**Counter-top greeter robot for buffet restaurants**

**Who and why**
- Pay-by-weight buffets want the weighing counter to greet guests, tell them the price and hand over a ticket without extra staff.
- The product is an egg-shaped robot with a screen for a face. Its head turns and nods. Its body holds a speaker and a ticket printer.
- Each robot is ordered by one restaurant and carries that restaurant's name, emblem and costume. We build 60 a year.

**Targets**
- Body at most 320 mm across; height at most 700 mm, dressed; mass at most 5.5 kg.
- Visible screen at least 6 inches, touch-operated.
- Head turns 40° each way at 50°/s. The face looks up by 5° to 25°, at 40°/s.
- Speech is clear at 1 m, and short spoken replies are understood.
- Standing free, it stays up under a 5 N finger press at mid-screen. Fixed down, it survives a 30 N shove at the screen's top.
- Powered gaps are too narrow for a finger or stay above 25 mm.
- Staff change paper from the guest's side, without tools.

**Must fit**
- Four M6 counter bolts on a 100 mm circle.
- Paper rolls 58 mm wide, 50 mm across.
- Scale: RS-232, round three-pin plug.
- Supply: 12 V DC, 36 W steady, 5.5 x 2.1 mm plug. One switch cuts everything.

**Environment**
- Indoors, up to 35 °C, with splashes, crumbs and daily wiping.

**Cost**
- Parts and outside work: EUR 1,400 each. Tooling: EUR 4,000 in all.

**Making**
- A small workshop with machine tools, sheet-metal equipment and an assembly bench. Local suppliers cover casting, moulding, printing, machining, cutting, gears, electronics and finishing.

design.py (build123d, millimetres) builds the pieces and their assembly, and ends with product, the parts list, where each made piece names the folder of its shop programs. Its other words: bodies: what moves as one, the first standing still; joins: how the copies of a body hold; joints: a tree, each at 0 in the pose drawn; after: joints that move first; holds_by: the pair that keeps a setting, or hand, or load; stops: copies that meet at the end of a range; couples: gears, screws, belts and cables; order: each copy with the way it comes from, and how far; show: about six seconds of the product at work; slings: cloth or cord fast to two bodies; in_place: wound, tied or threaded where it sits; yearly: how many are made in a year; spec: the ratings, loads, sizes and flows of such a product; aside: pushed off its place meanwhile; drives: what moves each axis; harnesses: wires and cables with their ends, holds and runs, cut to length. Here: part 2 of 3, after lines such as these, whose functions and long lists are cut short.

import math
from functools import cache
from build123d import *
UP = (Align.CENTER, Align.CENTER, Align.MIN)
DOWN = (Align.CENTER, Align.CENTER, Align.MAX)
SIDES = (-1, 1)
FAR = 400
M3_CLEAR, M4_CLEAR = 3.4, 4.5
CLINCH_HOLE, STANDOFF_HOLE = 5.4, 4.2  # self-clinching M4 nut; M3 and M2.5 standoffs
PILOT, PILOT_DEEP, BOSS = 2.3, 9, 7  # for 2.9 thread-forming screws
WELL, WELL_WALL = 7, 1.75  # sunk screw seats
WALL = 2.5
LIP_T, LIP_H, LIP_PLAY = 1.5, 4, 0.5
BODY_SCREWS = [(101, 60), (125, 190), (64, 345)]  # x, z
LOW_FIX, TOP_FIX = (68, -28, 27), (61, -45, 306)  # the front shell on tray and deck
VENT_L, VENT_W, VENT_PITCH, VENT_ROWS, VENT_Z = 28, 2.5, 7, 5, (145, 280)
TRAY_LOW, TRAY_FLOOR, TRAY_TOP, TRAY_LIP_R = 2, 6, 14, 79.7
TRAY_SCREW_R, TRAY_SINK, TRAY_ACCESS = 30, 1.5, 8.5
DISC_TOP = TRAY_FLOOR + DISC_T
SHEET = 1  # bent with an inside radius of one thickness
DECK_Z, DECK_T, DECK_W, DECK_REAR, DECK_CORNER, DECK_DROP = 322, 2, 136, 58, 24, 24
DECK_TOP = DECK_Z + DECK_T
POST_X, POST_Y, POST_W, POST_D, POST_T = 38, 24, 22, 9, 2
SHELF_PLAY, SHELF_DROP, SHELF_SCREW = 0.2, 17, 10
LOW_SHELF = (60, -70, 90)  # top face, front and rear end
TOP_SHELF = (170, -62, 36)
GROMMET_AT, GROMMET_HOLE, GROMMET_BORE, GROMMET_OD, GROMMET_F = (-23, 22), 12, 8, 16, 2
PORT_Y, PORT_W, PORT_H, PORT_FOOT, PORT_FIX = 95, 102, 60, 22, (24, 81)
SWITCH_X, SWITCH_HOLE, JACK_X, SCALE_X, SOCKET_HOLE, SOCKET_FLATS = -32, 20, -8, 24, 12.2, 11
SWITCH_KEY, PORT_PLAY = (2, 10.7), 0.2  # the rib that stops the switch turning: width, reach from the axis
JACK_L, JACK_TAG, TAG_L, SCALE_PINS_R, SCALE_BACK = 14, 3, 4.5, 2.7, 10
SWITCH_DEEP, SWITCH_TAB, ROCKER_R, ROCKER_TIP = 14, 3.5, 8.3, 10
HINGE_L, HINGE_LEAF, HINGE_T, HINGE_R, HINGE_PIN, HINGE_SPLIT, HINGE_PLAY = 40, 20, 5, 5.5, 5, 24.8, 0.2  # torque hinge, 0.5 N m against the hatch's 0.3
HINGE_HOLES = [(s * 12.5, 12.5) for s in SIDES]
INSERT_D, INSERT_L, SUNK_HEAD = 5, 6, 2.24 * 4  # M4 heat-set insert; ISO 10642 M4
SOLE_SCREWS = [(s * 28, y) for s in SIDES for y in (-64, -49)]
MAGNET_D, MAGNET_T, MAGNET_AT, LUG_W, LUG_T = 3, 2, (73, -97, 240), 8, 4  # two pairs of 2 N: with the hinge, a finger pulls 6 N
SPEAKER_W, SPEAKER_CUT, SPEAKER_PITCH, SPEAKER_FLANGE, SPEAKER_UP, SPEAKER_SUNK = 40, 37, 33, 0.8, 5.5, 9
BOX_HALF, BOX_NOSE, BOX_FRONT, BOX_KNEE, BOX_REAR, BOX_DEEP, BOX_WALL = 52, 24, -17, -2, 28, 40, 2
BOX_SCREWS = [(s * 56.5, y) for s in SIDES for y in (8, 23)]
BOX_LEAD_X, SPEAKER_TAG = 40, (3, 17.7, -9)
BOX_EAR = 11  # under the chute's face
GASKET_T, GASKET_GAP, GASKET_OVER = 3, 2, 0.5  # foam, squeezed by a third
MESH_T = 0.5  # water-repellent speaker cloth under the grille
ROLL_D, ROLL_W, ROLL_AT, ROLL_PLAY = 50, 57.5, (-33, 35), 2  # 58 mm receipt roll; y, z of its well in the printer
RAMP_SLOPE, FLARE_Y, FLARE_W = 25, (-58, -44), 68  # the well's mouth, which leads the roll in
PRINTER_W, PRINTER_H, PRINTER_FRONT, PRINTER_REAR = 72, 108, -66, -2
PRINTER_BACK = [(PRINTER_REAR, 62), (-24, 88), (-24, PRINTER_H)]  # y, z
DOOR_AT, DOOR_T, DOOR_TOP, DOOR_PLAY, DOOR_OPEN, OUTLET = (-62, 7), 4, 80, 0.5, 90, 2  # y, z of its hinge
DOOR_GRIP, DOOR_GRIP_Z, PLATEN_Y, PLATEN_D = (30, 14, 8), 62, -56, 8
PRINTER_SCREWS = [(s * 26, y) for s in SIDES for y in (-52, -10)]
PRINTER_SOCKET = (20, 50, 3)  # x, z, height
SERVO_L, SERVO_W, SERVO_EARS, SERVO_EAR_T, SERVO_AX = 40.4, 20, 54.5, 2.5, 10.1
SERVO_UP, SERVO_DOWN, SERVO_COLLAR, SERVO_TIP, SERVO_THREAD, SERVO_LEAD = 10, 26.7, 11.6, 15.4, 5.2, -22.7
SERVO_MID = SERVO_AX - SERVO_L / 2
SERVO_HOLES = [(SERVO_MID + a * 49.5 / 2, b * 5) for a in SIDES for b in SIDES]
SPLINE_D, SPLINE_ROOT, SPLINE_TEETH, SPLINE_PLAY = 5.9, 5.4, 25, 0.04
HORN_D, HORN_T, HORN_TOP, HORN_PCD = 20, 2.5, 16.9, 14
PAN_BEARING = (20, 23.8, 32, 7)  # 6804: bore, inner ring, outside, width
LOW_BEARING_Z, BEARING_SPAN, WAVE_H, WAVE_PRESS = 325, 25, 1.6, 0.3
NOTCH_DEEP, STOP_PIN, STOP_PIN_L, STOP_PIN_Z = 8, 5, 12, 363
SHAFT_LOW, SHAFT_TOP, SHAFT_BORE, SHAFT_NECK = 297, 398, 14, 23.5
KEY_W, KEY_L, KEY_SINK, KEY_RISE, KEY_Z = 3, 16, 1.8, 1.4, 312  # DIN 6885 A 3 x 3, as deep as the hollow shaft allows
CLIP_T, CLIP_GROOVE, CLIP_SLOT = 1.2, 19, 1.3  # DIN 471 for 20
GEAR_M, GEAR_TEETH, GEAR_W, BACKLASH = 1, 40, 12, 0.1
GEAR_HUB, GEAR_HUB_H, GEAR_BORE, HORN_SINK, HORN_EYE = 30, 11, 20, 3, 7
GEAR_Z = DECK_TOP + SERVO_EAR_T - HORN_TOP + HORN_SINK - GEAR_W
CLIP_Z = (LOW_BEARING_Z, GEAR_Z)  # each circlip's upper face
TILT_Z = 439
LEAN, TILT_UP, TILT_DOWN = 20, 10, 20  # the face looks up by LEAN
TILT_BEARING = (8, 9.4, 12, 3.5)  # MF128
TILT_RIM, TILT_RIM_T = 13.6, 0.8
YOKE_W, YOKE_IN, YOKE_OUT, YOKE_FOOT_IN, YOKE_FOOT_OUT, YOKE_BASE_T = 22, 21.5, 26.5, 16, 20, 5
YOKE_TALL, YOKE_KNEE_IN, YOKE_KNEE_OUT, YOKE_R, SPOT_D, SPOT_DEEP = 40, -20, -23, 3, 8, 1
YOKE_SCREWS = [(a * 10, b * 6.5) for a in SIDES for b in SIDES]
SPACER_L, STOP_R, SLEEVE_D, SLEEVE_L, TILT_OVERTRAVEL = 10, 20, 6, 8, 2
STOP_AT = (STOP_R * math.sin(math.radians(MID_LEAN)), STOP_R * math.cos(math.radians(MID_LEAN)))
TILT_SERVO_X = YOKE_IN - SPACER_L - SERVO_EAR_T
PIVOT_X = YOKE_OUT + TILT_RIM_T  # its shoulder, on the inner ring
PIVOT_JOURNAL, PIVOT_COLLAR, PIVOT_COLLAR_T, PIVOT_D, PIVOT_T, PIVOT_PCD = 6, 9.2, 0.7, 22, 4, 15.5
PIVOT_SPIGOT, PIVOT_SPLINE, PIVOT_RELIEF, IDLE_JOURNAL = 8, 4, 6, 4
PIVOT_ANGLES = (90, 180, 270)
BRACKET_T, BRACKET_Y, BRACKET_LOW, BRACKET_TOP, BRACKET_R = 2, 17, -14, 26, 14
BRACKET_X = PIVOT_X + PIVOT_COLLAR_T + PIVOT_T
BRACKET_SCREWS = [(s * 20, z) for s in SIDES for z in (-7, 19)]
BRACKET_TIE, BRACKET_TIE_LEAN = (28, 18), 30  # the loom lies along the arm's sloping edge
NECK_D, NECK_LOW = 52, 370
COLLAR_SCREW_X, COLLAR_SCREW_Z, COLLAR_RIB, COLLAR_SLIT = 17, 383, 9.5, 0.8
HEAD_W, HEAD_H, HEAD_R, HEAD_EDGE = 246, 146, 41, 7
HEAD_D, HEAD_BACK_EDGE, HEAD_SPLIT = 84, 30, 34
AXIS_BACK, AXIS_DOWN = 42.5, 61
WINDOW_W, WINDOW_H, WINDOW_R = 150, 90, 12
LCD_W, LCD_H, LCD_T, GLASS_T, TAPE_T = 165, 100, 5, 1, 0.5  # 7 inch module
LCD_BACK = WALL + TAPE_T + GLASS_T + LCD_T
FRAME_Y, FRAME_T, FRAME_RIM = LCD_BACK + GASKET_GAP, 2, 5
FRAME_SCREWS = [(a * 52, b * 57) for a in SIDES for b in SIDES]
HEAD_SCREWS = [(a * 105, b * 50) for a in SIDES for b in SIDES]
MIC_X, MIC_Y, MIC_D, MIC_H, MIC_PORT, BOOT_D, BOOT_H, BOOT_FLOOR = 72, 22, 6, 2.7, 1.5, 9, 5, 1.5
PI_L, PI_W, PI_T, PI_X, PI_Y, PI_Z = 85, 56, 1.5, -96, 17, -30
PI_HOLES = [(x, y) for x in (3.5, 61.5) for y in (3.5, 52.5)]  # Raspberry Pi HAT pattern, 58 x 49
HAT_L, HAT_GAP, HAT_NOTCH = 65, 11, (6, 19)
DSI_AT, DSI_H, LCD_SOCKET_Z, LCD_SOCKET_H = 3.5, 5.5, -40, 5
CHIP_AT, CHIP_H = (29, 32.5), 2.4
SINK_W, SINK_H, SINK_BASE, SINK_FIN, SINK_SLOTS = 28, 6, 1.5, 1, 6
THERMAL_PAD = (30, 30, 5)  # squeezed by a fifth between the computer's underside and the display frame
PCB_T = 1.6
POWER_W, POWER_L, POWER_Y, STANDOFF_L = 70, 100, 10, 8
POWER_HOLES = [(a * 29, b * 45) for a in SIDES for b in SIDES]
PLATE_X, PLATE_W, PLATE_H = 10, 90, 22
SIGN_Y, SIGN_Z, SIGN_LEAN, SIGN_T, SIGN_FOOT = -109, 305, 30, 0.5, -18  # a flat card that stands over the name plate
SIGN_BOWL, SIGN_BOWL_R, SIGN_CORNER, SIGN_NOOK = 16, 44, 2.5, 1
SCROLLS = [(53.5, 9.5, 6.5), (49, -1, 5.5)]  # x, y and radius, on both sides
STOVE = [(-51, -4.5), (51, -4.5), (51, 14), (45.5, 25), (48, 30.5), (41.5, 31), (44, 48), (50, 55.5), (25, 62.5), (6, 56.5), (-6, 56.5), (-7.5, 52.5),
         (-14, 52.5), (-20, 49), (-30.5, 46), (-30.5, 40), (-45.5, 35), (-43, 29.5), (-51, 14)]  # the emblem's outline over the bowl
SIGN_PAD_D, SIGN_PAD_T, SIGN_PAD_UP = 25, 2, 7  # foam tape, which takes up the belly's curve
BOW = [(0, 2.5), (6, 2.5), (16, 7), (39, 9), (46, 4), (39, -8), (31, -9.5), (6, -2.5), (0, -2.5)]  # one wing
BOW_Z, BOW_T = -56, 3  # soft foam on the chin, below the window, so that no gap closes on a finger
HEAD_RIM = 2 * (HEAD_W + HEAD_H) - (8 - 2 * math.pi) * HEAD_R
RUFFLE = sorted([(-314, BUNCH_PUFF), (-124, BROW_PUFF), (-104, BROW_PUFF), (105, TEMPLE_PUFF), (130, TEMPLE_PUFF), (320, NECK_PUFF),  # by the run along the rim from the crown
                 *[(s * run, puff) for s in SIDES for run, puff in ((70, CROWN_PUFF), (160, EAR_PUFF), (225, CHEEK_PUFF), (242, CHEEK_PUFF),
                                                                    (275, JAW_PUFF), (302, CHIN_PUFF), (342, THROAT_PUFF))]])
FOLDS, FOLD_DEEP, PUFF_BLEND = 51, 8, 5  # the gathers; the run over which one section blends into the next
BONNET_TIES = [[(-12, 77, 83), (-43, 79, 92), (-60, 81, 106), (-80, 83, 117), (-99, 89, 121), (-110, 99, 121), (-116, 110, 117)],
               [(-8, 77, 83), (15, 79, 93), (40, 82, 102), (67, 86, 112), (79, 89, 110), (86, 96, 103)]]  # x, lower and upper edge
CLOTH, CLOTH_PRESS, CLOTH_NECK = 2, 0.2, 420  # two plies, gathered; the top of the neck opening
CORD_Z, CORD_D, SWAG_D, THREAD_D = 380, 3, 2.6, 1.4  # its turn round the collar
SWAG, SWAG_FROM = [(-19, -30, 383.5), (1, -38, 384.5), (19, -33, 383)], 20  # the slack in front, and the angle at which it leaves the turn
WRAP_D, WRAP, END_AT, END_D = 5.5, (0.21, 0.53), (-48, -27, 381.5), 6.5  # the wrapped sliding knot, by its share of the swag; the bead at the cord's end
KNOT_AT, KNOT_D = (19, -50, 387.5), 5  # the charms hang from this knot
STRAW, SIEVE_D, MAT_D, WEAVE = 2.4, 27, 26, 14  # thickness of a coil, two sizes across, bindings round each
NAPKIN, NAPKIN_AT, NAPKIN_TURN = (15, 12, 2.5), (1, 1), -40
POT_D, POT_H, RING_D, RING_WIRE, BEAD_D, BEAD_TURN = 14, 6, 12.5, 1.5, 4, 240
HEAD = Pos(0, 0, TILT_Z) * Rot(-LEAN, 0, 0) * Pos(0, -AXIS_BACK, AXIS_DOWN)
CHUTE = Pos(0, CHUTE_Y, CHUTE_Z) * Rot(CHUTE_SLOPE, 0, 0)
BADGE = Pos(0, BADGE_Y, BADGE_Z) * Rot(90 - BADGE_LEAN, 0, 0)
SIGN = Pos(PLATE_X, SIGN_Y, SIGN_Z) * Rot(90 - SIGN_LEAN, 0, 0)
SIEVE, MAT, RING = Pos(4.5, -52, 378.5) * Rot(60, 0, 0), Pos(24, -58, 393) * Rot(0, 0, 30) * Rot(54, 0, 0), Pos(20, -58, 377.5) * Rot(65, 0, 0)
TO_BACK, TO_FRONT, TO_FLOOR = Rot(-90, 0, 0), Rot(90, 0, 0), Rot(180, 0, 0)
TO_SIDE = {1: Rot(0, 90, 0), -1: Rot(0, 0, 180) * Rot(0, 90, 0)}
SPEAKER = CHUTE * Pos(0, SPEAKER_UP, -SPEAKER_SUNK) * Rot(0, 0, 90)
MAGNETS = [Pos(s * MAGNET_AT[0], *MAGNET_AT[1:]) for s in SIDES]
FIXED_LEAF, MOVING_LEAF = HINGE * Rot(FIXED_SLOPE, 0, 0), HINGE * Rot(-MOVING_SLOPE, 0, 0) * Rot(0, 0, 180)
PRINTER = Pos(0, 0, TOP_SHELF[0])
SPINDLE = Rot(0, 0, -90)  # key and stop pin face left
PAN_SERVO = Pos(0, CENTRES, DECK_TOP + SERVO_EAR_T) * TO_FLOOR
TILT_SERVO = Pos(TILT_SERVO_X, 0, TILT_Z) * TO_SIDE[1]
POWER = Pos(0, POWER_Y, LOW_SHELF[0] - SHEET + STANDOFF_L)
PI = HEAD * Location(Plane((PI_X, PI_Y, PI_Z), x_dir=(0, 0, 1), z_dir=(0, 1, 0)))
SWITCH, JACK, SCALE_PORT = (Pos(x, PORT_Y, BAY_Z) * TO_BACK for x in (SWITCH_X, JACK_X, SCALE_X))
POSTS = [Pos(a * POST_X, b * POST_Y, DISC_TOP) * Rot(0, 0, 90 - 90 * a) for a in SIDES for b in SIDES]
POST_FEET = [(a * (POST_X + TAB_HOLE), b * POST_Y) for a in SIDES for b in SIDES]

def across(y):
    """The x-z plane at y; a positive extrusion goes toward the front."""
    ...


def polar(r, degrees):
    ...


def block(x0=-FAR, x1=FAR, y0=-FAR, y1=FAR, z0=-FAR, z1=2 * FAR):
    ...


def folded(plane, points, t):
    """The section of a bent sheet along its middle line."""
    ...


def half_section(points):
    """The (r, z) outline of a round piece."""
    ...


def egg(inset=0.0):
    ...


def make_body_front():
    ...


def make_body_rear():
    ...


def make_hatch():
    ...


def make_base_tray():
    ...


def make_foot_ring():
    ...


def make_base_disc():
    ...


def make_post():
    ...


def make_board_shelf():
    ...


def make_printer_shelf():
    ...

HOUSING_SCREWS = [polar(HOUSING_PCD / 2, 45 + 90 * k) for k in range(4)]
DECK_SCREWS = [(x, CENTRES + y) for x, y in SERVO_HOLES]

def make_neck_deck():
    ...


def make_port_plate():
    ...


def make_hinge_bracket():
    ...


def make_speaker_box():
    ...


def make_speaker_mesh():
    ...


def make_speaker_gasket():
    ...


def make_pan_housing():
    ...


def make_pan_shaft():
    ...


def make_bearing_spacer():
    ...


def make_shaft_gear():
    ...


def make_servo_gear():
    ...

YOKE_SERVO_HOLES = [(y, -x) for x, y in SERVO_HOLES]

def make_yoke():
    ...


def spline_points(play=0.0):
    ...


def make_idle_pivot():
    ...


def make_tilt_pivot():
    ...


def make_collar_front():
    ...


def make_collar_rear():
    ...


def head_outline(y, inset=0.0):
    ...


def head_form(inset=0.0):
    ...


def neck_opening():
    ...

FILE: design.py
def make_head_front():
    with BuildPart() as shell:
        add(head_form() - head_form(WALL) & block(y1=HEAD_SPLIT))
        inside = head_outline(HEAD_SPLIT, WALL + LIP_PLAY + LIP_T)  # lip that locates the rear shell
        extrude(head_outline(HEAD_SPLIT, WALL / 2) - inside, LIP_H)
        extrude(head_outline(HEAD_SPLIT, WALL + LIP_PLAY) - inside, -LIP_H)
        with BuildSketch(across(WALL)):  # corner fences round the display
            Rectangle(LCD_W + 5, LCD_H + 5)
            Rectangle(LCD_W + 1, LCD_H + 1, mode=Mode.SUBTRACT)
            Rectangle(LCD_W - 40, FAR, mode=Mode.SUBTRACT)
            Rectangle(FAR, LCD_H - 40, mode=Mode.SUBTRACT)
        extrude(amount=WALL - LCD_BACK)
        for spots, y, deep in ((FRAME_SCREWS, FRAME_Y, FRAME_Y - WALL + 0.5), (HEAD_SCREWS, HEAD_SPLIT, PILOT_DEEP)):
            with Locations(*[Pos(x, y, z) * TO_FRONT for x, z in spots]):
                Cylinder(BOSS / 2, y - 1, align=UP)
                Cylinder(PILOT / 2, deep, align=UP, mode=Mode.SUBTRACT)
        with Locations(*[(s * MIC_X, MIC_Y, WALL - HEAD_H / 2) for s in SIDES]):  # microphone pockets and ports
            Cylinder(BOOT_D / 2 + LIP_T, BOOT_H, align=UP)
            Cylinder(BOOT_D / 2 - 0.2, BOOT_H, align=UP, mode=Mode.SUBTRACT)
            Cylinder(MIC_PORT / 2, WALL, align=DOWN, mode=Mode.SUBTRACT)
        add(neck_opening(), mode=Mode.SUBTRACT)
        with BuildSketch(across(0)):
            RectangleRounded(WINDOW_W, WINDOW_H, WINDOW_R)
        extrude(amount=-WALL, mode=Mode.SUBTRACT)
        fillet(shell.faces().sort_by(Axis.Y)[0].inner_wires()[0].edges(), 1)
    return shell.part


def make_head_rear():
    with BuildPart() as shell:
        with BuildSketch(across(0)):
            with Locations(*HEAD_SCREWS):
                Circle(WELL / 2 + WELL_WALL)
        wells = extrude(amount=-FAR, mode=Mode.PRIVATE)
        add(head_form())
        add(head_form(WALL) - wells, mode=Mode.SUBTRACT)
        add(block(y0=HEAD_SPLIT), mode=Mode.INTERSECT)
        add(neck_opening(), mode=Mode.SUBTRACT)
        with Locations(*[Pos(x, HEAD_SPLIT + WALL, z) * TO_BACK for x, z in HEAD_SCREWS]):
            Cylinder(WELL / 2, HEAD_D, align=UP, mode=Mode.SUBTRACT)
            Cylinder(M3_CLEAR / 2, 4 * WALL, mode=Mode.SUBTRACT)
        with BuildSketch(across(HEAD_D)):
            with GridLocations(3 * VENT_L, (VENT_ROWS + 2) * VENT_PITCH, 2, 2):
                with GridLocations(VENT_L + VENT_PITCH, VENT_PITCH, 2, VENT_ROWS - 1):
                    SlotOverall(VENT_L, VENT_W)
        extrude(amount=WALL, mode=Mode.SUBTRACT)
    return shell.part


def make_glass_tape():
    with BuildPart() as tape:
        with BuildSketch():
            RectangleRounded(LCD_W, LCD_H, 1)
            RectangleRounded(WINDOW_W + 1, WINDOW_H + 1, WINDOW_R, mode=Mode.SUBTRACT)
        extrude(amount=TAPE_T)
    return tape.part


def make_display_pad():
    with BuildPart() as pad:
        with BuildSketch():
            RectangleRounded(LCD_W, LCD_H, 1)
            RectangleRounded(LCD_W - 2 * FRAME_RIM, LCD_H - 2 * FRAME_RIM, 4, mode=Mode.SUBTRACT)
        extrude(amount=GASKET_T)
    return pad.part


def frame_outline():
    """The display frame as (x, z) of the head."""
    with BuildSketch() as outline:
        RectangleRounded(LCD_W + 5, LCD_H, 3)
        with Locations((PI_X - 3, PI_Z - 3)):
            RectangleRounded(PI_W, HAT_L + 6, 4, align=Align.MIN)
        with GridLocations(2 * FRAME_SCREWS[-1][0], 0, 2, 1):
            SlotCenterToCenter(2 * FRAME_SCREWS[-1][1], 12, rotation=90)
        with Locations((0, -LCD_H / 2 + FRAME_RIM)):  # the yoke swings into this window
            RectangleRounded(2 * BRACKET_X, 26, 4, align=(Align.CENTER, Align.MIN), mode=Mode.SUBTRACT)
        with Locations((PI_X + PI_W / 2, LCD_SOCKET_Z)):
            RectangleRounded(24, 8, 2, mode=Mode.SUBTRACT)
        with Locations((FRAME_SCREWS[-1][0], 2)):
            RectangleRounded(24, 52, 4, mode=Mode.SUBTRACT)
        with Locations(*FRAME_SCREWS):
            Circle(M3_CLEAR / 2, mode=Mode.SUBTRACT)
        with Locations(*BRACKET_SCREWS, *[(PI_X + y, PI_Z + x) for x, y in PI_HOLES]):
            Circle(STANDOFF_HOLE / 2, mode=Mode.SUBTRACT)
    return outline.sketch


def make_display_frame():
    with BuildPart() as frame:
        extrude(frame_outline(), FRAME_T)
    return frame.part


def bracket_arm():
    """One arm of the head bracket as (y, z), from the end of its bend."""
    root, swing = BRACKET_Y + 3 * BRACKET_T, (TILT_UP + TILT_DOWN) / 2 + TILT_OVERTRAVEL
    front, rear = AXIS_BACK - BRACKET_R, AXIS_BACK + BRACKET_R
    with BuildSketch() as arm:
        Polygon((root, BRACKET_LOW), (front - 3, BRACKET_LOW), (front, BRACKET_LOW - 3), (front, -AXIS_DOWN - 6), (rear, -AXIS_DOWN - 6),
                (rear, BRACKET_LOW - 5), (root + 6, BRACKET_TOP), (root, BRACKET_TOP), align=None)
        fillet(arm.vertices().filter_by_position(Axis.X, root + 1, FAR), 4)
        with Locations((AXIS_BACK, -AXIS_DOWN)):
            with Locations((0, -BRACKET_R)):  # the fork drops over the pivot's spigot
                SlotCenterToCenter(2 * BRACKET_R, PIVOT_SPIGOT + 0.2, rotation=90, mode=Mode.SUBTRACT)
            with Locations(*[polar(PIVOT_PCD / 2, a - 90) for a in PIVOT_ANGLES]):
                Circle(M3_CLEAR / 2, mode=Mode.SUBTRACT)
            SlotArc(Edge.make_three_point_arc(*[polar(STOP_R, 90 + k * swing) for k in (-1, 0, 1)]), SLEEVE_D + 1, mode=Mode.SUBTRACT)  # hard stop
        with Locations(BRACKET_TIE):
            Circle(M4_CLEAR / 2, mode=Mode.SUBTRACT)
    return arm.sketch


def make_head_bracket():
    side, web, root = BRACKET_X + BRACKET_T / 2, BRACKET_Y + BRACKET_T / 2, BRACKET_Y + 3 * BRACKET_T
    with BuildPart() as bracket:
        extrude(folded(Plane.XY.offset(BRACKET_LOW), [(-side, root), (-side, web), (side, web), (side, root)], BRACKET_T), BRACKET_TOP - BRACKET_LOW, dir=(0, 0, 1))
        for s in SIDES:
            extrude(Plane.YZ.offset(s * BRACKET_X) * bracket_arm(), BRACKET_T, dir=(s, 0, 0))
        with Locations(*[Pos(x, web, z) * TO_BACK for x, z in BRACKET_SCREWS]):
            Cylinder(M3_CLEAR / 2, BRACKET_T, mode=Mode.SUBTRACT)
    return bracket.part


def make_head_board():
    with BuildPart() as board:
        with BuildSketch():
            RectangleRounded(HAT_L, PI_W, 3, align=Align.MIN)
            with Locations((0, PI_W / 2)):
                RectangleRounded(2 * HAT_NOTCH[0], HAT_NOTCH[1], 1, mode=Mode.SUBTRACT)  # way for the display's ribbon
            with Locations(*PI_HOLES):
                Circle(2.7 / 2, mode=Mode.SUBTRACT)
        extrude(amount=PCB_T)
    return board.part


def make_power_board():
    with BuildPart() as board:
        with BuildSketch():
            RectangleRounded(POWER_W, POWER_L, 3)
            with Locations(*POWER_HOLES):
                Circle(3.2 / 2, mode=Mode.SUBTRACT)
        extrude(amount=PCB_T)
    return board.part


# ---------------------------------------------------------------- dress

def make_name_plate():
    with BuildPart() as plate:
        with BuildSketch(Plane(BADGE)):
            with Locations((PLATE_X, 0)):
                RectangleRounded(PLATE_W, PLATE_H, 1)
        extrude(amount=-PLATE_H)
        add(egg(), mode=Mode.SUBTRACT)
    return plate.part


def make_sign():
    with BuildPart() as sign:
        with BuildSketch() as outline:
            with Locations((0, SIGN_BOWL)):
                Circle(SIGN_BOWL_R)
            Rectangle(FAR, -SIGN_FOOT, align=(Align.CENTER, Align.MAX), mode=Mode.INTERSECT)
            Polygon(*STOVE, align=None)
            fillet(outline.vertices().filter_by_position(Axis.Y, SIGN_BOWL, FAR), SIGN_CORNER)
            for x, y, r in SCROLLS:
                with Locations(*[(s * x, y) for s in SIDES]):
                    Circle(r)
            fillet(outline.vertices().filter_by_position(Axis.Y, -FAR, SIGN_BOWL + SIGN_CORNER), SIGN_NOOK)
        extrude(amount=SIGN_T)
    return sign.part


def make_sign_pad():
    with BuildPart() as pad:
        Cylinder(SIGN_PAD_D / 2, SIGN_PAD_T, align=UP)
    return pad.part


def make_bow_tie():
    with BuildPart() as bow:
        with BuildSketch() as outline:
            Polygon(*reversed(BOW[1:-1]), *[(-x, z) for x, z in BOW[1:-1]], align=None)
            fillet(outline.vertices(), 5)
        extrude(amount=BOW_T)
    return bow.part


def round_head(run):
    """The point of the head's rim that lies so far along it from the crown, to the right, and its outward normal."""
    top, side, corner = HEAD_W / 2 - HEAD_R, HEAD_H - 2 * HEAD_R, math.pi * HEAD_R / 2
    past = lambda start, length: min(max(abs(run) - start, 0), length)
    turn, hand = (past(top, corner) + past(top + corner + side, corner)) / HEAD_R, math.copysign(1, run)
    out = Vector(hand * math.sin(turn), 0, math.cos(turn))
    return Vector(hand * (past(0, top) - past(top + 2 * corner + side, top)), 0, side / 2 - past(top + corner, side)) + out * HEAD_R, out


def ruffle_section(run):
    """The cloth's line from hem to hem at that place, without its gathers."""
    def between(at):
        at = min(max(at, RUFFLE[0][0]), RUFFLE[-1][0])
        (a, first), (b, second) = next(pair for pair in zip(RUFFLE, RUFFLE[1:]) if at <= pair[1][0])
        return [Vector(p) + (Vector(q) - Vector(p)) * ((at - a) / (b - a)) for p, q in zip(first, second)]
    points, ways = [(p + q + r) / 3 for p, q, r in zip(*[between(run + k * PUFF_BLEND) for k in (-1, 0, 1)])], []
    for k, edge in ((0, HEAD_EDGE), (-1, HEAD_BACK_EDGE)):  # the elastic hems press on the shell
        centre = Vector(min(max(points[k].X, edge), HEAD_D - edge), min(points[k].Y, -edge))
        ways.append((points[k] - centre).normalized())
        points[k] = centre + ways[k] * max((points[k] - centre).length, edge - CLOTH_PRESS)
    return Edge.make_spline(points, [ways[0], -ways[-1]], scale=False)


def gathers(run, share):
    """The cloth's swell, that share of the way from hem to hem: uneven round folds between wandering creases, drawn taut over the crown and at the throat."""
    turn = 2 * math.pi * run / HEAD_RIM
    wander = 1.1 * math.sin(6 * turn + 5 * share) + 0.55 * math.sin(15 * turn - 9 * share + 1)
    fold = (abs(math.sin(FOLDS * turn / 2 + wander)) - 0.55) * (0.8 + 0.3 * math.sin(11 * turn + 9 * share))
    crumple = 0.22 * math.sin(19 * turn - 13 * share) + 0.16 * math.sin(31 * turn + 15 * share + 2)
    return FOLD_DEEP * min(0.3 + (run / 185) ** 4, 1, 0.6 + math.pi - abs(turn)) * (fold + crumple)


def strips(lines):
    """A smooth, closed skin that follows a ring of guide lines, with a strip for each."""
    seams = [[(p + q) / 2 for p, q in zip(lines[k - 1], line)] for k, line in enumerate(lines)]
    return [Face.make_bezier_surface([seams[k - 1], lines[k - 1], seam]) for k, seam in enumerate(seams)]


def ruffle(steps=270, rows=20):
    """The gathered cloth as an unbroken, hollow ring."""
    face, lining = [[] for _ in range(steps)], [[] for _ in range(steps)]
    for k in range(steps):
        run = HEAD_RIM * (k / steps - 0.5)
        (point, out), section = round_head(run), ruffle_section(run)
        for row in range(rows):
            share, hem = row / (rows - 1), min(1, 0.5 + min(row, rows - 1 - row) / 6)
            middle, normal = section @ share, Vector(0, 0, 1).cross(section % share)
            for skin, inset in ((face, 0), (lining, CLOTH)):
                back, full, _ = middle + normal * (hem * gathers(run, share) - inset)
                skin[k].append(point + Vector(0, back, 0) + out * full)
    hems = [[(a[end], b[end]) for a, b in zip(face, lining)] for end in (0, -1)]
    return Solid(Shell([strip for lines in (face, lining, *hems) for strip in strips(lines)]))


def make_bonnet():
    with BuildPart() as bonnet:
        for rows in BONNET_TIES:
            for x, low, high in rows:
                with BuildSketch(Plane.YZ.offset(x)):
                    with Locations((HEAD_D / 3, (low + high) / 2)):
                        Ellipse((high - low) / 2, (high - low) / 7 + 1, rotation=90)
            loft()
        add(ruffle(), clean=False)
        add(HEAD.inverse() * Solid.make_cylinder(NECK_D / 2 - CLOTH_PRESS, CLOTH_NECK), clean=False, mode=Mode.SUBTRACT)  # the neck opening
    return bonnet.part


def strand(start, end, d):
    run = Vector(end) - Vector(start)
    return Solid.make_cylinder(d / 2, run.length, Plane(start, z_dir=run))


def make_neck_cord():
    turn = (NECK_D + CORD_D) / 2 - CLOTH_PRESS
    swag = Edge.make_spline([(*polar(turn, 180 + SWAG_FROM), CORD_Z), *SWAG, (*polar(turn, -SWAG_FROM), CORD_Z)])
    eyes = [SIEVE * Pos(*polar(SIEVE_D / 2, 360 / WEAVE), STRAW / 2), MAT * Pos(0, -STRAW), RING * Pos(*polar((RING_D + RING_WIRE) / 2, 100))]
    with BuildPart() as cord:
        with Locations((0, 0, CORD_Z)):
            Torus(turn, CORD_D / 2)
        for path, d in ((swag, SWAG_D), (swag.trim(*WRAP), WRAP_D)):
            with BuildSketch(Plane(path @ 0, z_dir=path % 0)):
                Circle(d / 2)
            sweep(path=path)
        add(strand(swag @ (WRAP[0] + WRAP_D / 2 / swag.length), END_AT, SWAG_D))
        add(strand(SWAG[-1], KNOT_AT, THREAD_D))
        for place, d in ((END_AT, END_D), (KNOT_AT, KNOT_D)):
            with Locations(place):
                Sphere(d / 2)
        for eye in eyes:  # a thread to each charm
            add(strand(KNOT_AT, eye.position, THREAD_D))
    return cord.part


def woven_straw(d, rim):
    """A woven round with a bound coil for its edge, which stands that much higher than its floor."""
    edge = (d - STRAW) / 2
    with BuildPart() as work:
        with BuildSketch(Plane.XZ):  # the floor's weave is smooth
            Polygon((0, 0), (edge - STRAW, 0), (edge, rim - STRAW / 4), (edge, rim + STRAW / 4), (edge - STRAW, STRAW / 2), (0, STRAW / 2), align=None)
            with Locations((edge, rim)):
                Circle(STRAW / 2)
        revolve(axis=Axis.Z)
        with Locations((0, 0, rim)):
            with PolarLocations(edge, WEAVE, start_angle=180 / WEAVE):
                Cylinder(0.6 * STRAW, STRAW / 3, rotation=(90, 0, 0))
    return work.part


def make_sieve_charm():
    return woven_straw(SIEVE_D, STRAW / 2)


def make_mat_charm():
    return woven_straw(MAT_D, STRAW / 4)


def make_napkin_charm():
    with BuildPart() as napkin:
        with BuildSketch():
            RectangleRounded(*NAPKIN[:2], 1.5)
        extrude(amount=NAPKIN[2])
        fillet(napkin.edges().group_by(Axis.Z)[-1], 1)
    return napkin.part


def make_pot_charm():
    with BuildPart() as pot:  # a copper pot, bottom up on its mat
        Cylinder(POT_D / 2, POT_H, align=UP)
        fillet(pot.edges().group_by(Axis.Z)[-1], 1)
        Cylinder(POT_D / 2 + 0.5, 1, align=UP)
        Cylinder(POT_D / 2 - 0.8, POT_H - 0.8, align=UP, mode=Mode.SUBTRACT)
    return pot.part


def make_ring_charm():
    with BuildPart() as ring:
        Torus(RING_D / 2, RING_WIRE / 2)
    return ring.part


def make_ring_bead():
    with BuildPart() as bead:
        with Locations(polar(RING_D / 2, BEAD_TURN)):
            Sphere(BEAD_D / 2, rotation=(0, 0, BEAD_TURN))
        add(make_ring_charm(), mode=Mode.SUBTRACT)
    return bead.part



def make_screw(d, length, head_d, head_h, dome=0.0, key=0.0, point=0.0):
    """A screw with a hexagon socket of that key size, or a cross recess."""
    tip = [(0.3, -length), (d / 2, point - length)] if point else [(0.38 * d, -length), (d / 2, 0.12 * d - length)]
    with BuildPart() as screw:
        revolve(half_section([(0, -length), *tip, (d / 2, 0), (head_d / 2, 0), (head_d / 2, head_h), (0, head_h)]), Axis.Z)
        fillet(screw.edges().group_by(Axis.Z)[-1], dome or 0.3)
        with BuildSketch(Plane.XY.offset(head_h)):
            if key:
                RegularPolygon(key / 2, 6, major_radius=False)
            else:
                Rectangle(head_d / 2, d / 4)
                Rectangle(d / 4, head_d / 2)
        extrude(amount=-0.55 * head_h, mode=Mode.SUBTRACT)
    return screw.part


def make_button_screw(d, length):
    return make_screw(d, length, 1.9 * d, 0.55 * d, 0.46 * d, d / 2 + 0.5)  # ISO 7380


def make_tapping_screw(length):
    return make_screw(2.9, length, 5.5, 2.4, 1, point=2.3)


def make_sunk_screw(length):
    with BuildPart() as screw:  # ISO 10642 M4
        revolve(half_section([(0, -length), (1.6, -length), (2, 0.4 - length), (2, 2 - SUNK_HEAD / 2), (SUNK_HEAD / 2, 0), (0, 0)]), Axis.Z)
        with BuildSketch():
            RegularPolygon(2.5 / 2, 6, major_radius=False)
        extrude(amount=-1.5, mode=Mode.SUBTRACT)
    return screw.part


def make_gear_key():
    with BuildPart() as key:
        with BuildSketch():
            SlotOverall(KEY_L, KEY_W, rotation=90)
        extrude(amount=KEY_W)
        chamfer(key.edges().filter_by(Plane.XY), 0.2)
    return key.part


def hinge_leaf(knuckle):
    """A leaf with that length of the barrel: the pin lies along x, the leaf along y."""
    with BuildPart() as leaf:
        with BuildSketch(Plane.XY.offset(-HINGE_R)) as outline:
            with Locations((-HINGE_L / 2, HINGE_LEAF)):
                Rectangle(HINGE_L, HINGE_LEAF - HINGE_R - 0.3, align=(Align.MIN, Align.MAX))
                Rectangle(knuckle, HINGE_LEAF, align=(Align.MIN, Align.MAX))
            fillet(outline.vertices().group_by(Axis.Y)[-1], 3)
        extrude(amount=HINGE_T)
        with BuildSketch(Plane.YZ.offset(-HINGE_L / 2)):
            Circle(HINGE_R)
        extrude(amount=knuckle)
        with Locations(*[(x, y, HINGE_T - HINGE_R) for x, y in HINGE_HOLES]):
            CounterSinkHole(4.3 / 2, SUNK_HEAD / 2, counter_sink_angle=90)
    return leaf.part


def make_fixed_leaf():
    with BuildPart() as leaf:
        add(hinge_leaf(HINGE_SPLIT))
        Cylinder(HINGE_PIN / 2, HINGE_L - 1, rotation=(0, 90, 0))
    return leaf.part


def make_moving_leaf():
    with BuildPart() as leaf:
        add(hinge_leaf(HINGE_L - HINGE_SPLIT - HINGE_PLAY))
        Cylinder(HINGE_PIN / 2 + 0.02, HINGE_L, rotation=(0, 90, 0), mode=Mode.SUBTRACT)
    return leaf.part


def make_sleeve(outside, bore, length, align=UP):
    with BuildPart() as sleeve:
        Cylinder(outside / 2, length, align=align)
        Hole(bore / 2)
    return sleeve.part


def make_pin(d, length, edge=0.3):
    with BuildPart() as pin:
        Cylinder(d / 2, length, align=UP)
        chamfer(pin.edges().filter_by(GeomType.CIRCLE), edge)
    return pin.part


def make_clinch_nut():
    with BuildPart() as nut:
        Cylinder(7.9 / 2, 2, align=UP)
        Cylinder(CLINCH_HOLE / 2, 0.9, align=DOWN)
        Hole(4 / 2)
    return nut.part


def make_lock_nut():
    with BuildPart() as nut:  # ISO 10511 M4
        add(make_hexagon(7, 4, 3.2))
        Cylinder(6.6 / 2, 5, align=UP)
        chamfer(nut.edges().group_by(Axis.Z)[-1], 0.5)
        Hole(4 / 2)
    return nut.part


def make_hexagon(flats, thread, length, stud=0):
    """A panel nut or a standoff."""
    with BuildPart() as hexagon:
        with BuildSketch():
            RegularPolygon(flats / 2, 6, major_radius=False, rotation=30)
        extrude(amount=length)
        with Locations((0, 0, length)):
            Hole(thread / 2, stud or length)
        if stud:
            Cylinder(thread / 2, stud, align=DOWN)
    return hexagon.part


def make_inner_ring(bearing):
    return make_sleeve(bearing[1], bearing[0], bearing[3])


def make_outer_ring(bearing, flange=0.0):
    _, inner, outside, width = bearing
    with BuildPart() as ring:
        Cylinder(outside / 2, width, align=UP)
        chamfer(ring.edges().filter_by(GeomType.CIRCLE), 0.3)
        if flange:
            with Locations((0, 0, width)):
                Cylinder(flange / 2, TILT_RIM_T, align=DOWN)
        Hole(inner / 2 + 0.25)
    return ring.part


def make_wave_washer():
    t = 0.4
    wave = (WAVE_H + WAVE_PRESS - t) / 2
    rims = [Edge.make_spline([(*polar(d / 2, a), wave + polar(wave, 3 * a)[0]) for a in range(0, 360, 10)], periodic=True) for d in (26.4, 31.6)]
    with BuildPart() as washer:  # 3 high when free; drawn a little into the housing's shoulder
        extrude(Face.make_surface_from_curves(*rims), amount=t, dir=(0, 0, 1))
    return washer.part


def make_circlip():
    r = CLIP_GROOVE / 2
    with BuildPart() as ring:
        with BuildSketch():
            with Locations((0, 0.5)):
                Circle(r + 2.1)
            Rectangle(11.6, r + 4, align=(Align.CENTER, Align.MAX))
            Circle(r + 4, mode=Mode.INTERSECT)
            Circle(r, mode=Mode.SUBTRACT)
            Rectangle(3.6, 2 * r, align=(Align.CENTER, Align.MAX), mode=Mode.SUBTRACT)
            with Locations(*[polar(r + 2, -90 + s * 19) for s in SIDES]):
                Circle(1, mode=Mode.SUBTRACT)
        extrude(amount=CLIP_T)
    return ring.part


def make_servo_case():
    with BuildPart() as case:
        with BuildSketch(Plane.XY.offset(-SERVO_DOWN)):
            with Locations((SERVO_MID, 0)):
                RectangleRounded(SERVO_L, SERVO_W, 1)
        extrude(amount=SERVO_DOWN + SERVO_UP)
        with BuildSketch():
            with Locations((SERVO_MID, 0)):
                RectangleRounded(SERVO_EARS, SERVO_W, 1.6)
            with Locations(*SERVO_HOLES):
                Circle(4.4 / 2, mode=Mode.SUBTRACT)
        extrude(amount=SERVO_EAR_T)
        with BuildSketch():
            Circle(6.5)
            with Locations((-8, 0)):
                Circle(5)
        extrude(amount=SERVO_COLLAR)
        with Locations((0, 0, SERVO_COLLAR)):
            Hole(SPLINE_D / 2 + 0.1, 2)
    return case.part


def make_servo_output():
    with BuildPart() as output:
        with Locations((0, 0, SERVO_COLLAR)):
            Cylinder(SPLINE_D / 2 + 0.05, 2, align=DOWN)
        with BuildSketch(Plane.XY.offset(SERVO_COLLAR)):
            Polygon(*spline_points(), align=None)
        extrude(amount=SERVO_TIP - SERVO_COLLAR)
        with Locations((0, 0, SERVO_TIP)):
            Hole(3 / 2, SERVO_THREAD)  # M3
    return output.part


def make_servo_horn():
    with BuildPart() as horn:
        with Locations((0, 0, HORN_TOP)):
            Cylinder(HORN_D / 2, HORN_T, align=DOWN)
            Cylinder(4.5, HORN_TOP - SERVO_COLLAR - 0.5, align=DOWN)
        with BuildSketch():
            Polygon(*spline_points(SPLINE_PLAY), align=None)
        extrude(amount=SERVO_TIP, mode=Mode.SUBTRACT)
        Hole(3.2 / 2, 2 * HORN_TOP)
        with PolarLocations(HORN_PCD / 2, 4):
            Hole(3 / 2, 2 * HORN_TOP)  # M3
    return horn.part


def make_speaker():
    with BuildPart() as speaker:
        with BuildSketch():
            RectangleRounded(SPEAKER_W, SPEAKER_W, 3.5)
            with GridLocations(SPEAKER_PITCH, SPEAKER_PITCH, 2, 2):
                Circle(3.2 / 2, mode=Mode.SUBTRACT)
        extrude(amount=SPEAKER_FLANGE)
        revolve(half_section([(0, -18), (14, -18), (14, -16), (15, -16), (15, -10), (14, -10), (14, -8), (16.5, -8), (17.9, 0), (17.9, 0.4),
                              (19.5, 0.4), (19.5, 2), (0, 2)]), Axis.Z)  # magnet, basket and rim
        revolve(half_section([(0, -2.3), (3, -2.8), (5.6, -4.3), (13.3, 1.2), (17.5, 1.2), (17.5, 2), (0, 2)]), Axis.Z, mode=Mode.SUBTRACT)  # cone
        with Locations(*[(s * SPEAKER_TAG[0], -SPEAKER_TAG[1], SPEAKER_TAG[2]) for s in SIDES]):
            Box(2.4, 4.4, 0.5, align=(Align.CENTER, Align.MIN, Align.CENTER))  # solder tags
    return speaker.part


def roll_well():
    """The roll's room in the printer: a ramp between cheeks that flare toward the door."""
    cheek = [(FLARE_W / 2, PRINTER_FRONT), (FLARE_W / 2, FLARE_Y[0]), ((ROLL_W + ROLL_PLAY) / 2, FLARE_Y[1]), ((ROLL_W + ROLL_PLAY) / 2, PRINTER_REAR)]
    with BuildPart() as well:
        with BuildSketch(Plane.YZ):
            with Locations(Pos(*ROLL_AT) * Rot(0, 0, -RAMP_SLOPE) * Pos(-ROLL_D / 2, 0)):
                SlotCenterToCenter(ROLL_D, ROLL_D + 2 * ROLL_PLAY)
        extrude(amount=PRINTER_W / 2, both=True)
        with BuildSketch():
            Polygon(*cheek, *[(-x, y) for x, y in reversed(cheek)], align=None)
        extrude(amount=PRINTER_H, mode=Mode.INTERSECT)
    return well.part

def make_printer():
    with BuildPart() as printer:  # roll, head and cutter lie open when its door is down
        with BuildSketch(Plane.YZ) as side:
            Polygon((PRINTER_FRONT, 0), (PRINTER_REAR, 0), *PRINTER_BACK, (PRINTER_FRONT, PRINTER_H), align=None)
            fillet(side.vertices().filter_by_position(Axis.Y, 1, FAR), 4)
        extrude(amount=PRINTER_W / 2, both=True)
        add(roll_well(), mode=Mode.SUBTRACT)
        for rear, low in ((FLARE_Y[0], DOOR_AT[1] - DOOR_T), (PLATEN_Y + PLATEN_D / 2, ROLL_AT[1])):  # room for door and platen
            add(block(-FLARE_W / 2, FLARE_W / 2, y1=rear, z0=low, z1=DOOR_TOP + OUTLET), mode=Mode.SUBTRACT)
        with Locations(Pos(0, *DOOR_AT) * TO_SIDE[1]):
            Cylinder(DOOR_T / 2 + 0.1, PRINTER_W, mode=Mode.SUBTRACT)
        with Locations(Pos(-22, PRINTER_BACK[1][0], PRINTER_H - 14) * TO_SIDE[1]):  # feed motor
            Cylinder(7.5, 16)
        with Locations(Pos(PRINTER_SOCKET[0], PRINTER_REAR, PRINTER_SOCKET[1]) * TO_BACK):
            Box(12.4, 5.8, PRINTER_SOCKET[2], align=UP)
        with Locations(*PRINTER_SCREWS):
            Cylinder(3 / 2, 6, align=UP, mode=Mode.SUBTRACT)  # M3
    return printer.part


def make_paper_door():
    half = FLARE_W / 2 - DOOR_PLAY
    with BuildPart() as door:
        add(block(-half, half, PRINTER_FRONT, DOOR_AT[0], DOOR_AT[1], DOOR_TOP))
        with Locations(Pos(0, *DOOR_AT) * TO_SIDE[1]):
            Cylinder(DOOR_T - DOOR_PLAY, 2 * half)
            Cylinder(DOOR_T / 2, PRINTER_W)
        with Locations(Pos(0, PLATEN_Y, DOOR_TOP - PLATEN_D / 2)):  # the platen on its two arms
            Cylinder(PLATEN_D / 2, ROLL_W + ROLL_PLAY, rotation=(0, 90, 0))
            with GridLocations(ROLL_W, 0, 2, 1):
                Box(ROLL_PLAY, PLATEN_D, DOOR_T, align=(Align.CENTER, Align.MAX, Align.CENTER))
        with Locations((0, PRINTER_FRONT, DOOR_GRIP_Z)):
            Box(*DOOR_GRIP, align=(Align.CENTER, Align.MAX, Align.MIN))
            with Locations((0, 0, BOX_WALL)):
                Box(DOOR_GRIP[0], DOOR_GRIP[1] - BOX_WALL, DOOR_GRIP[2], align=(Align.CENTER, Align.MAX, Align.MIN), mode=Mode.SUBTRACT)
    return door.part


def make_paper_roll():
    return make_sleeve(ROLL_D, 12, ROLL_W, Align.CENTER)


def make_grommet():
    with BuildPart() as grommet:
        with Locations((0, 0, GROMMET_F / 2), (0, 0, -SHEET - GROMMET_F / 2)):
            Cylinder(GROMMET_OD / 2, GROMMET_F)
        fillet(grommet.edges().filter_by(GeomType.CIRCLE), 0.4 * GROMMET_F)
        Cylinder(GROMMET_HOLE / 2, SHEET, align=DOWN)
        Hole(GROMMET_BORE / 2)
    return grommet.part


def make_power_jack():
    with BuildPart() as jack:
        Cylinder(12 / 2, JACK_L, align=DOWN)  # M12 x 1
        Box(FAR, SOCKET_FLATS, FAR, mode=Mode.INTERSECT)
        Cylinder(13.8 / 2, 2, align=UP)
        chamfer(jack.edges().group_by(Axis.Z)[-1], 0.5)
        with BuildSketch(Plane.XY.offset(2)):  # for a 5.5 x 2.1 barrel plug
            Circle(6.3 / 2)
            Circle(2 / 2, mode=Mode.SUBTRACT)
        extrude(amount=-10, mode=Mode.SUBTRACT)
        with Locations(*[(0, s * JACK_TAG, -JACK_L) for s in SIDES]):
            Box(2.2, 0.4, TAG_L, align=DOWN)
    return jack.part


def make_scale_socket():
    with BuildPart() as socket:  # GX12, three pins
        Cylinder(12 / 2, 9.5, align=UP)
        Box(FAR, SOCKET_FLATS, FAR, mode=Mode.INTERSECT)
        Cylinder(15 / 2, 2, align=DOWN)
        Cylinder(12 / 2, 6.5, align=DOWN)
        Cylinder(9.6 / 2, 9.5, align=UP, mode=Mode.SUBTRACT)
        with Locations(*[(*polar(SCALE_PINS_R, 90 + 120 * k), -SCALE_BACK) for k in range(3)]):
            Cylinder(0.5, SCALE_BACK + 7, align=UP)
    return socket.part


def make_switch_body():
    r = SWITCH_HOLE / 2 - 0.15
    with BuildPart() as body:
        Cylinder(23 / 2, 2, align=UP)
        fillet(body.edges().group_by(Axis.Z)[-1], 1)
        Cylinder(r, SWITCH_DEEP, align=DOWN)
        Box(*SWITCH_KEY, SWITCH_DEEP / 2, align=(Align.CENTER, Align.MIN, Align.MAX))
        with BuildSketch(Plane.XZ):  # sprung wings
            wing = [(r - 0.2, 1 - SWITCH_DEEP), (r + 0.7, -SHEET - 1), (r + 0.15, -SHEET)]
            Polygon(*wing, *[(-x, z) for x, z in reversed(wing)], align=None)
        extrude(amount=2.5, both=True)
        Sphere(ROCKER_R + 0.2, mode=Mode.SUBTRACT)
        with Locations(*[(0, s * SWITCH_TAB, -SWITCH_DEEP) for s in SIDES]):
            Box(4.8, 0.8, 8, align=DOWN)
    return body.part


def make_switch_rocker():
    with BuildPart() as rocker:
        with Locations(Rot(ROCKER_TIP, 0, 0)):
            Sphere(ROCKER_R)
            with Locations((0, 0, -ROCKER_R / 2)):
                Box(3 * ROCKER_R, 3 * ROCKER_R, ROCKER_R, align=DOWN, mode=Mode.SUBTRACT)
            for s, align in ((1, Align.MIN), (-1, Align.MAX)):
                with Locations(Pos(0, 0, 1.8) * Rot(s * ROCKER_TIP, 0, 0)):
                    Box(3 * ROCKER_R, 3 * ROCKER_R, 2 * ROCKER_R, align=(Align.CENTER, align, Align.MIN), mode=Mode.SUBTRACT)
    return rocker.part


def make_cover_glass():
    with BuildPart() as glass:
        with BuildSketch():
            RectangleRounded(LCD_W, LCD_H, 2)
        extrude(amount=GLASS_T)
    return glass.part


def make_display():
    with BuildPart() as display:
        Box(LCD_W, LCD_H, LCD_T, align=UP)
        with Locations((PI_X + PI_W / 2, LCD_SOCKET_Z, 0)):
            Box(18, 4, LCD_SOCKET_H, align=DOWN)  # ribbon socket
    return display.part


def make_computer():
    with BuildPart() as computer:
        with BuildSketch():
            RectangleRounded(PI_L, PI_W, 3, align=Align.MIN)
            with Locations(*PI_HOLES):
                Circle(2.7 / 2, mode=Mode.SUBTRACT)
        extrude(amount=PI_T)
        for x, y, size in ((78.5, 9, (17, 13, 15.5)), (78.5, 27, (17, 13, 15.5)), (76.5, 45.7, (21, 16, 13.5)),  # USB and network
                           (11.2, 2.5, (9, 7.5, 3.2)), (26, 2.5, (7, 7.5, 3)), (39.5, 2.5, (7, 7.5, 3)), (54, 5, (7, 14, 6)),  # power, video, audio
                           (32.5, 52.5, (50.8, 5, 2.4)),  # 40-pin header without its pins
                           (DSI_AT, PI_W / 2, (3, 22, DSI_H)), (*CHIP_AT, (15, 15, CHIP_H)), (45, 32.5, (10, 15, 1)), (12, 42, (11, 13, 1.6))):
            with Locations((x, y, PI_T)):
                Box(*size, align=UP)
    return computer.part


def make_heat_sink():
    pitch = (SINK_W - SINK_FIN) / SINK_SLOTS
    with BuildPart() as sink:  # its slots stand upright in the head
        Box(SINK_W, SINK_W, SINK_H, align=UP)
        with Locations((0, 0, SINK_BASE)):
            with GridLocations(0, pitch, 1, SINK_SLOTS):
                Box(SINK_W, pitch - SINK_FIN, SINK_H, align=UP, mode=Mode.SUBTRACT)
    return sink.part


def make_thermal_pad():
    with BuildPart() as pad:
        Box(*THERMAL_PAD, align=UP)
    return pad.part


def make_microphone_boot():
    with BuildPart() as boot:
        Cylinder(BOOT_D / 2, BOOT_H - 1, align=UP)
        with Locations((0, 0, BOOT_FLOOR)):
            Cylinder(MIC_D / 2 - 0.1, BOOT_H, align=UP, mode=Mode.SUBTRACT)
        Hole(MIC_PORT)
    return boot.part


if __name__ == "__main__":
    post, circlip, clinch_nut = make_post(), make_circlip(), make_clinch_nut()
    servo_case, servo_output, boot = make_servo_case(), make_servo_output(), make_microphone_boot()
    m4_short, m4_long, m3_short, m3_long = (make_button_screw(d, length) for d in (4, 3) for length in (6, 10))
    m4_middle, foot_screw, m3_longest, lock_nut = make_button_screw(4, 8), make_button_screw(4, 16), make_button_screw(3, 12), make_lock_nut()
    hinge_screw, insert, stop_sleeve = make_sunk_screw(10), make_sleeve(INSERT_D, 4, INSERT_L, DOWN), make_sleeve(SLEEVE_D, 3.2, SLEEVE_L)
    tapping_screw, board_screw = make_tapping_screw(9.5), make_screw(2.5, 6, 5, 2.1, 1)
    pan_inner, pan_outer = make_inner_ring(PAN_BEARING), make_outer_ring(PAN_BEARING)
    tilt_inner, tilt_outer = make_inner_ring(TILT_BEARING), make_outer_ring(TILT_BEARING, TILT_RIM)
    magnet, stop_pin, microphone = make_pin(MAGNET_D, MAGNET_T, 0.2), make_pin(STOP_PIN, STOP_PIN_L, 0.5), make_pin(MIC_D, MIC_H, 0.2)
    panel_nut, spacer, hat_standoff = make_hexagon(14, 12, 2), make_hexagon(7, 4, SPACER_L), make_hexagon(5, 2.5, HAT_GAP, 6)
    standoff, bracket_standoff, frame_standoff = (make_sleeve(STANDOFF_HOLE, d, length) for d, length in ((3, STANDOFF_L), (3, BRACKET_Y - FRAME_Y), (2.5, PI_Y - FRAME_Y)))
    shelf_seats = [Pos(a * POST_X, b * POST_Y, shelf[0] - SHELF_SCREW) * TO_SIDE[a] for shelf in (LOW_SHELF, TOP_SHELF) for a in SIDES for b in SIDES]
    port_seats = [Pos(s * PORT_FIX[0], PORT_FIX[1], LOW_SHELF[0]) for s in SIDES]
    hinge_seats = [leaf * Pos(x, y, -HINGE_R) for leaf in (FIXED_LEAF, MOVING_LEAF) for x, y in HINGE_HOLES]
    stop_seats = [Pos(s * YOKE_OUT, STOP_AT[0], TILT_Z + STOP_AT[1]) * TO_SIDE[s] for s in SIDES]
    cheeks = [Pos(0, 0, TILT_Z) * Rot(-LEAN, 0, 0) * TO_SIDE[s] for s in SIDES]
    mics = [HEAD * Pos(s * MIC_X, MIC_Y, WALL - HEAD_H / 2) for s in SIDES]
    horn = PAN_SERVO * Rot(0, 0, 180 / GEAR_TEETH)
    assembly = Compound(children=[
        Location() * make_base_tray(),  # Base tray-1
        Location() * make_foot_ring(),  # Foot ring-1
        Pos(0, 0, TRAY_FLOOR) * make_base_disc(),  # Base disc-1
        *[place * post for place in POSTS],  # Post
        Pos(0, 0, LOW_SHELF[0]) * make_board_shelf(),  # Board shelf-1
        Pos(0, 0, TOP_SHELF[0]) * make_printer_shelf(),  # Printer shelf-1
        Pos(0, 0, DECK_Z) * make_neck_deck(),  # Neck deck-1
        Pos(0, 0, LOW_SHELF[0]) * make_port_plate(),  # Port plate-1
        *[Pos(x, y, DECK_Z - POST_T) * TO_FLOOR * clinch_nut for x, y in POST_FEET],  # Clinch nut
        *[seat * Pos(0, 0, -SHELF_PLAY - SHEET) * TO_FLOOR * clinch_nut for seat in shelf_seats],  # Clinch nut
        *[seat * Pos(0, 0, SHEET) * clinch_nut for seat in port_seats],  # Clinch nut
        *[Pos(x, y, DISC_TOP + POST_T) * clinch_nut for x, y in POST_FEET],  # Clinch nut
        *[Pos(x, y, TRAY_FLOOR) * TO_FLOOR * foot_screw for x, y in POST_FEET],  # Foot screw
        *[Pos(x, y, DECK_TOP) * m4_middle for x, y in POST_FEET],  # Post screw
        *[seat * Pos(0, 0, POST_T) * m4_short for seat in shelf_seats],  # Shelf screw
        *[seat * Pos(0, 0, -SHEET) * TO_FLOOR * m4_short for seat in port_seats],  # Shelf screw
        *[Pos(*polar(TRAY_SCREW_R, 90 * k), TRAY_LOW + TRAY_SINK) * TO_FLOOR * m4_long for k in range(4)],  # Tray screw
        *[Pos(x, y + POWER_Y, LOW_SHELF[0] - SHEET) * standoff for x, y in POWER_HOLES],  # Board standoff
        POWER * make_power_board(),  # Power board-1
        *[POWER * Pos(x, y, PCB_T) * m3_short for x, y in POWER_HOLES],  # Power board screw
        SWITCH * make_switch_body(),  # Switch body-1
        SWITCH * make_switch_rocker(),  # Switch rocker-1
        JACK * make_power_jack(),  # Power jack-1
        JACK * Pos(0, 0, -SHEET) * TO_FLOOR * panel_nut,  # Panel nut-1
        SCALE_PORT * Pos(0, 0, -SHEET) * make_scale_socket(),  # Scale socket-1
        SCALE_PORT * panel_nut,  # Panel nut-2
        Location() * make_hinge_bracket(),  # Hinge bracket-1
        *[Pos(x, y, LOW_SHELF[0] - SHEET) * TO_FLOOR * tapping_screw for x, y in SOLE_SCREWS],  # Hinge bracket screw
        PRINTER * Pos(0, ROLL_AT[0], ROLL_AT[1] - ROLL_PLAY) * TO_SIDE[1] * make_paper_roll(),  # Paper roll-1
        PRINTER * make_printer(),  # Printer-1
        PRINTER * make_paper_door(),  # Paper door-1
        *[Pos(x, y, TOP_SHELF[0] - SHEET) * TO_FLOOR * m3_short for x, y in PRINTER_SCREWS],  # Printer screw
        Pos(*GROMMET_AT, TOP_SHELF[0]) * make_grommet(),  # Grommet-1
        Location() * make_hatch(),  # Hatch-1
        FIXED_LEAF * make_fixed_leaf(),  # Fixed leaf-1
        MOVING_LEAF * make_moving_leaf(),  # Moving leaf-1
        *[seat * insert for seat in hinge_seats],  # Insert
        *[seat * Pos(0, 0, HINGE_T) * hinge_screw for seat in hinge_seats],  # Hinge screw
        CHUTE * make_speaker_box(),  # Speaker box-1
        CHUTE * Pos(0, 0, -WALL - MESH_T) * make_speaker_mesh(),  # Speaker mesh-1
        CHUTE * Pos(0, 0, -WALL - MESH_T - GASKET_T) * make_speaker_gasket(),  # Speaker gasket-1
        SPEAKER * make_speaker(),  # Speaker-1
        *[SPEAKER * Pos(a * SPEAKER_PITCH / 2, b * SPEAKER_PITCH / 2, SPEAKER_FLANGE) * tapping_screw for a in SIDES for b in SIDES],  # Speaker screw
        *[CHUTE * Pos(x, y, -BOX_EAR - WALL) * TO_FLOOR * tapping_screw for x, y in BOX_SCREWS],  # Box screw
        *[place * turn * magnet for turn in (TO_FRONT, TO_BACK) for place in MAGNETS],  # Magnet
        Location() * make_body_front(),  # Body front-1
        Location() * make_body_rear(),  # Body rear-1
        *[Pos(s * x, y + t, z) * TO_BACK * tapping_screw for (x, y, z), t in ((LOW_FIX, WALL), (TOP_FIX, DECK_T)) for s in SIDES],  # Front shell screw
        *[Pos(s * x, WALL, z) * TO_BACK * tapping_screw for x, z in BODY_SCREWS for s in SIDES],  # Rear shell screw
        SPINDLE * Pos(0, 0, DECK_TOP) * make_pan_housing(),  # Pan housing-1
        *[Pos(x, y, DECK_Z) * TO_FLOOR * m4_middle for x, y in HOUSING_SCREWS],  # Housing screw
        *[Pos(0, 0, LOW_BEARING_Z + k * BEARING_SPAN) * pan_outer for k in range(2)],  # Pan bearing outer
        *[Pos(0, 0, LOW_BEARING_Z + k * BEARING_SPAN) * pan_inner for k in range(2)],  # Pan bearing inner
        Pos(0, 0, LOW_BEARING_Z + PAN_BEARING[3]) * make_wave_washer(),  # Wave washer-1
        SPINDLE * Pos(0, 0, SHAFT_LOW) * make_pan_shaft(),  # Pan shaft-1
        Pos(0, 0, LOW_BEARING_Z + PAN_BEARING[3]) * make_bearing_spacer(),  # Bearing spacer-1
        *[Pos(0, 0, z - CLIP_T) * circlip for z in CLIP_Z],  # Circlip
        SPINDLE * Pos(0, -SHAFT_BORE / 2 - 0.5, STOP_PIN_Z) * TO_FRONT * stop_pin,  # Stop pin-1
        SPINDLE * Pos(0, 0, GEAR_Z) * Rot(0, 0, -90) * make_shaft_gear(),  # Shaft gear-1
        SPINDLE * Pos(0, KEY_SINK - GEAR_BORE / 2, KEY_Z) * TO_FRONT * make_gear_key(),  # Gear key-1
        PAN_SERVO * servo_case,  # Servo case-1
        horn * servo_output,  # Servo output-1
        horn * make_servo_horn(),  # Servo horn-1
        horn * Pos(0, 0, HORN_TOP) * m3_short,  # Horn screw-1
        horn * Pos(0, 0, HORN_TOP - HORN_SINK + GEAR_W) * TO_FLOOR * make_servo_gear(),  # Servo gear-1
        *[horn * Pos(*polar(HORN_PCD / 2, 90 * k), HORN_TOP - HORN_SINK + GEAR_W) * m3_longest for k in range(4)],  # Gear screw
        *[Pos(x, y, DECK_Z) * TO_FLOOR * m4_long for x, y in DECK_SCREWS],  # Deck screw
        *[Pos(x, y, DECK_TOP + SERVO_EAR_T) * lock_nut for x, y in DECK_SCREWS],  # Lock nut
        Pos(0, 0, TILT_Z) * make_yoke(),  # Yoke-1
        *[Pos(x, y, SHAFT_TOP + YOKE_BASE_T) * m3_long for x, y in YOKE_SCREWS],  # Yoke screw
        *[cheek * Pos(0, 0, PIVOT_X - TILT_BEARING[3]) * tilt_outer for cheek in cheeks],  # Tilt bearing outer
        *[cheek * Pos(0, 0, PIVOT_X - TILT_BEARING[3]) * tilt_inner for cheek in cheeks],  # Tilt bearing inner
        TILT_SERVO * servo_case,  # Servo case-2
        cheeks[1] * Pos(0, 0, TILT_SERVO_X) * servo_output,  # Servo output-2
        *[TILT_SERVO * Pos(x, y, SERVO_EAR_T) * spacer for x, y in SERVO_HOLES],  # Servo standoff
        *[TILT_SERVO * Pos(x, y, 0) * TO_FLOOR * m4_middle for x, y in SERVO_HOLES],  # Servo screw
        *[Pos(YOKE_OUT - SPOT_DEEP, y, TILT_Z + z) * TO_SIDE[1] * m4_middle for y, z in YOKE_SERVO_HOLES],  # Cheek screw
        cheeks[0] * Pos(0, 0, PIVOT_X) * make_idle_pivot(),  # Idle pivot-1
        cheeks[1] * Pos(0, 0, PIVOT_X) * make_tilt_pivot(),  # Tilt pivot-1
        *[seat * stop_sleeve for seat in stop_seats],  # Stop sleeve
        *[seat * Pos(0, 0, SLEEVE_L) * m3_longest for seat in stop_seats],  # Stop screw
        HEAD * make_head_bracket(),  # Head bracket-1
        *[cheek * Pos(*polar(PIVOT_PCD / 2, a), BRACKET_X + BRACKET_T) * m3_short for cheek in cheeks for a in PIVOT_ANGLES],  # Pivot screw
        Location() * make_collar_front(),  # Collar front-1
        Location() * make_collar_rear(),  # Collar rear-1
        *[Pos(s * COLLAR_SCREW_X, WALL, COLLAR_SCREW_Z) * TO_BACK * tapping_screw for s in SIDES],  # Collar screw
        HEAD * make_head_front(),  # Head front-1
        HEAD * Pos(0, WALL + TAPE_T, 0) * TO_FRONT * make_glass_tape(),  # Glass tape-1
        HEAD * Pos(0, LCD_BACK - LCD_T, 0) * TO_FRONT * make_cover_glass(),  # Cover glass-1
        HEAD * Pos(0, LCD_BACK, 0) * TO_FRONT * make_display(),  # Display-1
        HEAD * Pos(0, LCD_BACK + GASKET_T, 0) * TO_FRONT * make_display_pad(),  # Display pad-1
        HEAD * Pos(0, FRAME_Y + FRAME_T, 0) * TO_FRONT * make_display_frame(),  # Display frame-1
        *[HEAD * Pos(x, FRAME_Y + FRAME_T, z) * TO_BACK * tapping_screw for x, z in FRAME_SCREWS],  # Frame screw
        *[HEAD * Pos(x, FRAME_Y, z) * TO_BACK * bracket_standoff for x, z in BRACKET_SCREWS],  # Bracket standoff
        *[HEAD * Pos(x, BRACKET_Y + BRACKET_T, z) * TO_BACK * m3_short for x, z in BRACKET_SCREWS],  # Bracket screw
        *[PI * Pos(x, y, FRAME_Y - PI_Y) * frame_standoff for x, y in PI_HOLES],  # Frame standoff
        PI * Pos(*CHIP_AT, FRAME_Y + FRAME_T - PI_Y) * make_thermal_pad(),  # Thermal pad-1
        PI * make_computer(),  # Computer-1
        PI * Pos(*CHIP_AT, PI_T + CHIP_H) * make_heat_sink(),  # Heat sink-1
        *[PI * Pos(x, y, PI_T) * hat_standoff for x, y in PI_HOLES],  # Computer standoff
        PI * Pos(0, 0, PI_T + HAT_GAP) * make_head_board(),  # Head board-1
        *[PI * Pos(x, y, PI_T + HAT_GAP + PCB_T) * board_screw for x, y in PI_HOLES],  # Head board screw
        *[mic * boot for mic in mics],  # Microphone boot
        *[mic * Pos(0, 0, BOOT_FLOOR) * microphone for mic in mics],  # Microphone
        HEAD * make_head_rear(),  # Head rear-1
        *[HEAD * Pos(x, HEAD_SPLIT + WALL, z) * TO_BACK * tapping_screw for x, z in HEAD_SCREWS],  # Head screw
        Location() * make_name_plate(),  # Name plate-1
        SIGN * make_sign(),  # Sign-1
        SIGN * Pos(-PLATE_X, SIGN_PAD_UP, -SIGN_PAD_T) * make_sign_pad(),  # Sign pad-1
        HEAD * Pos(0, 0, BOW_Z) * TO_FRONT * make_bow_tie(),  # Bow tie-1
        HEAD * make_bonnet(),  # Bonnet-1
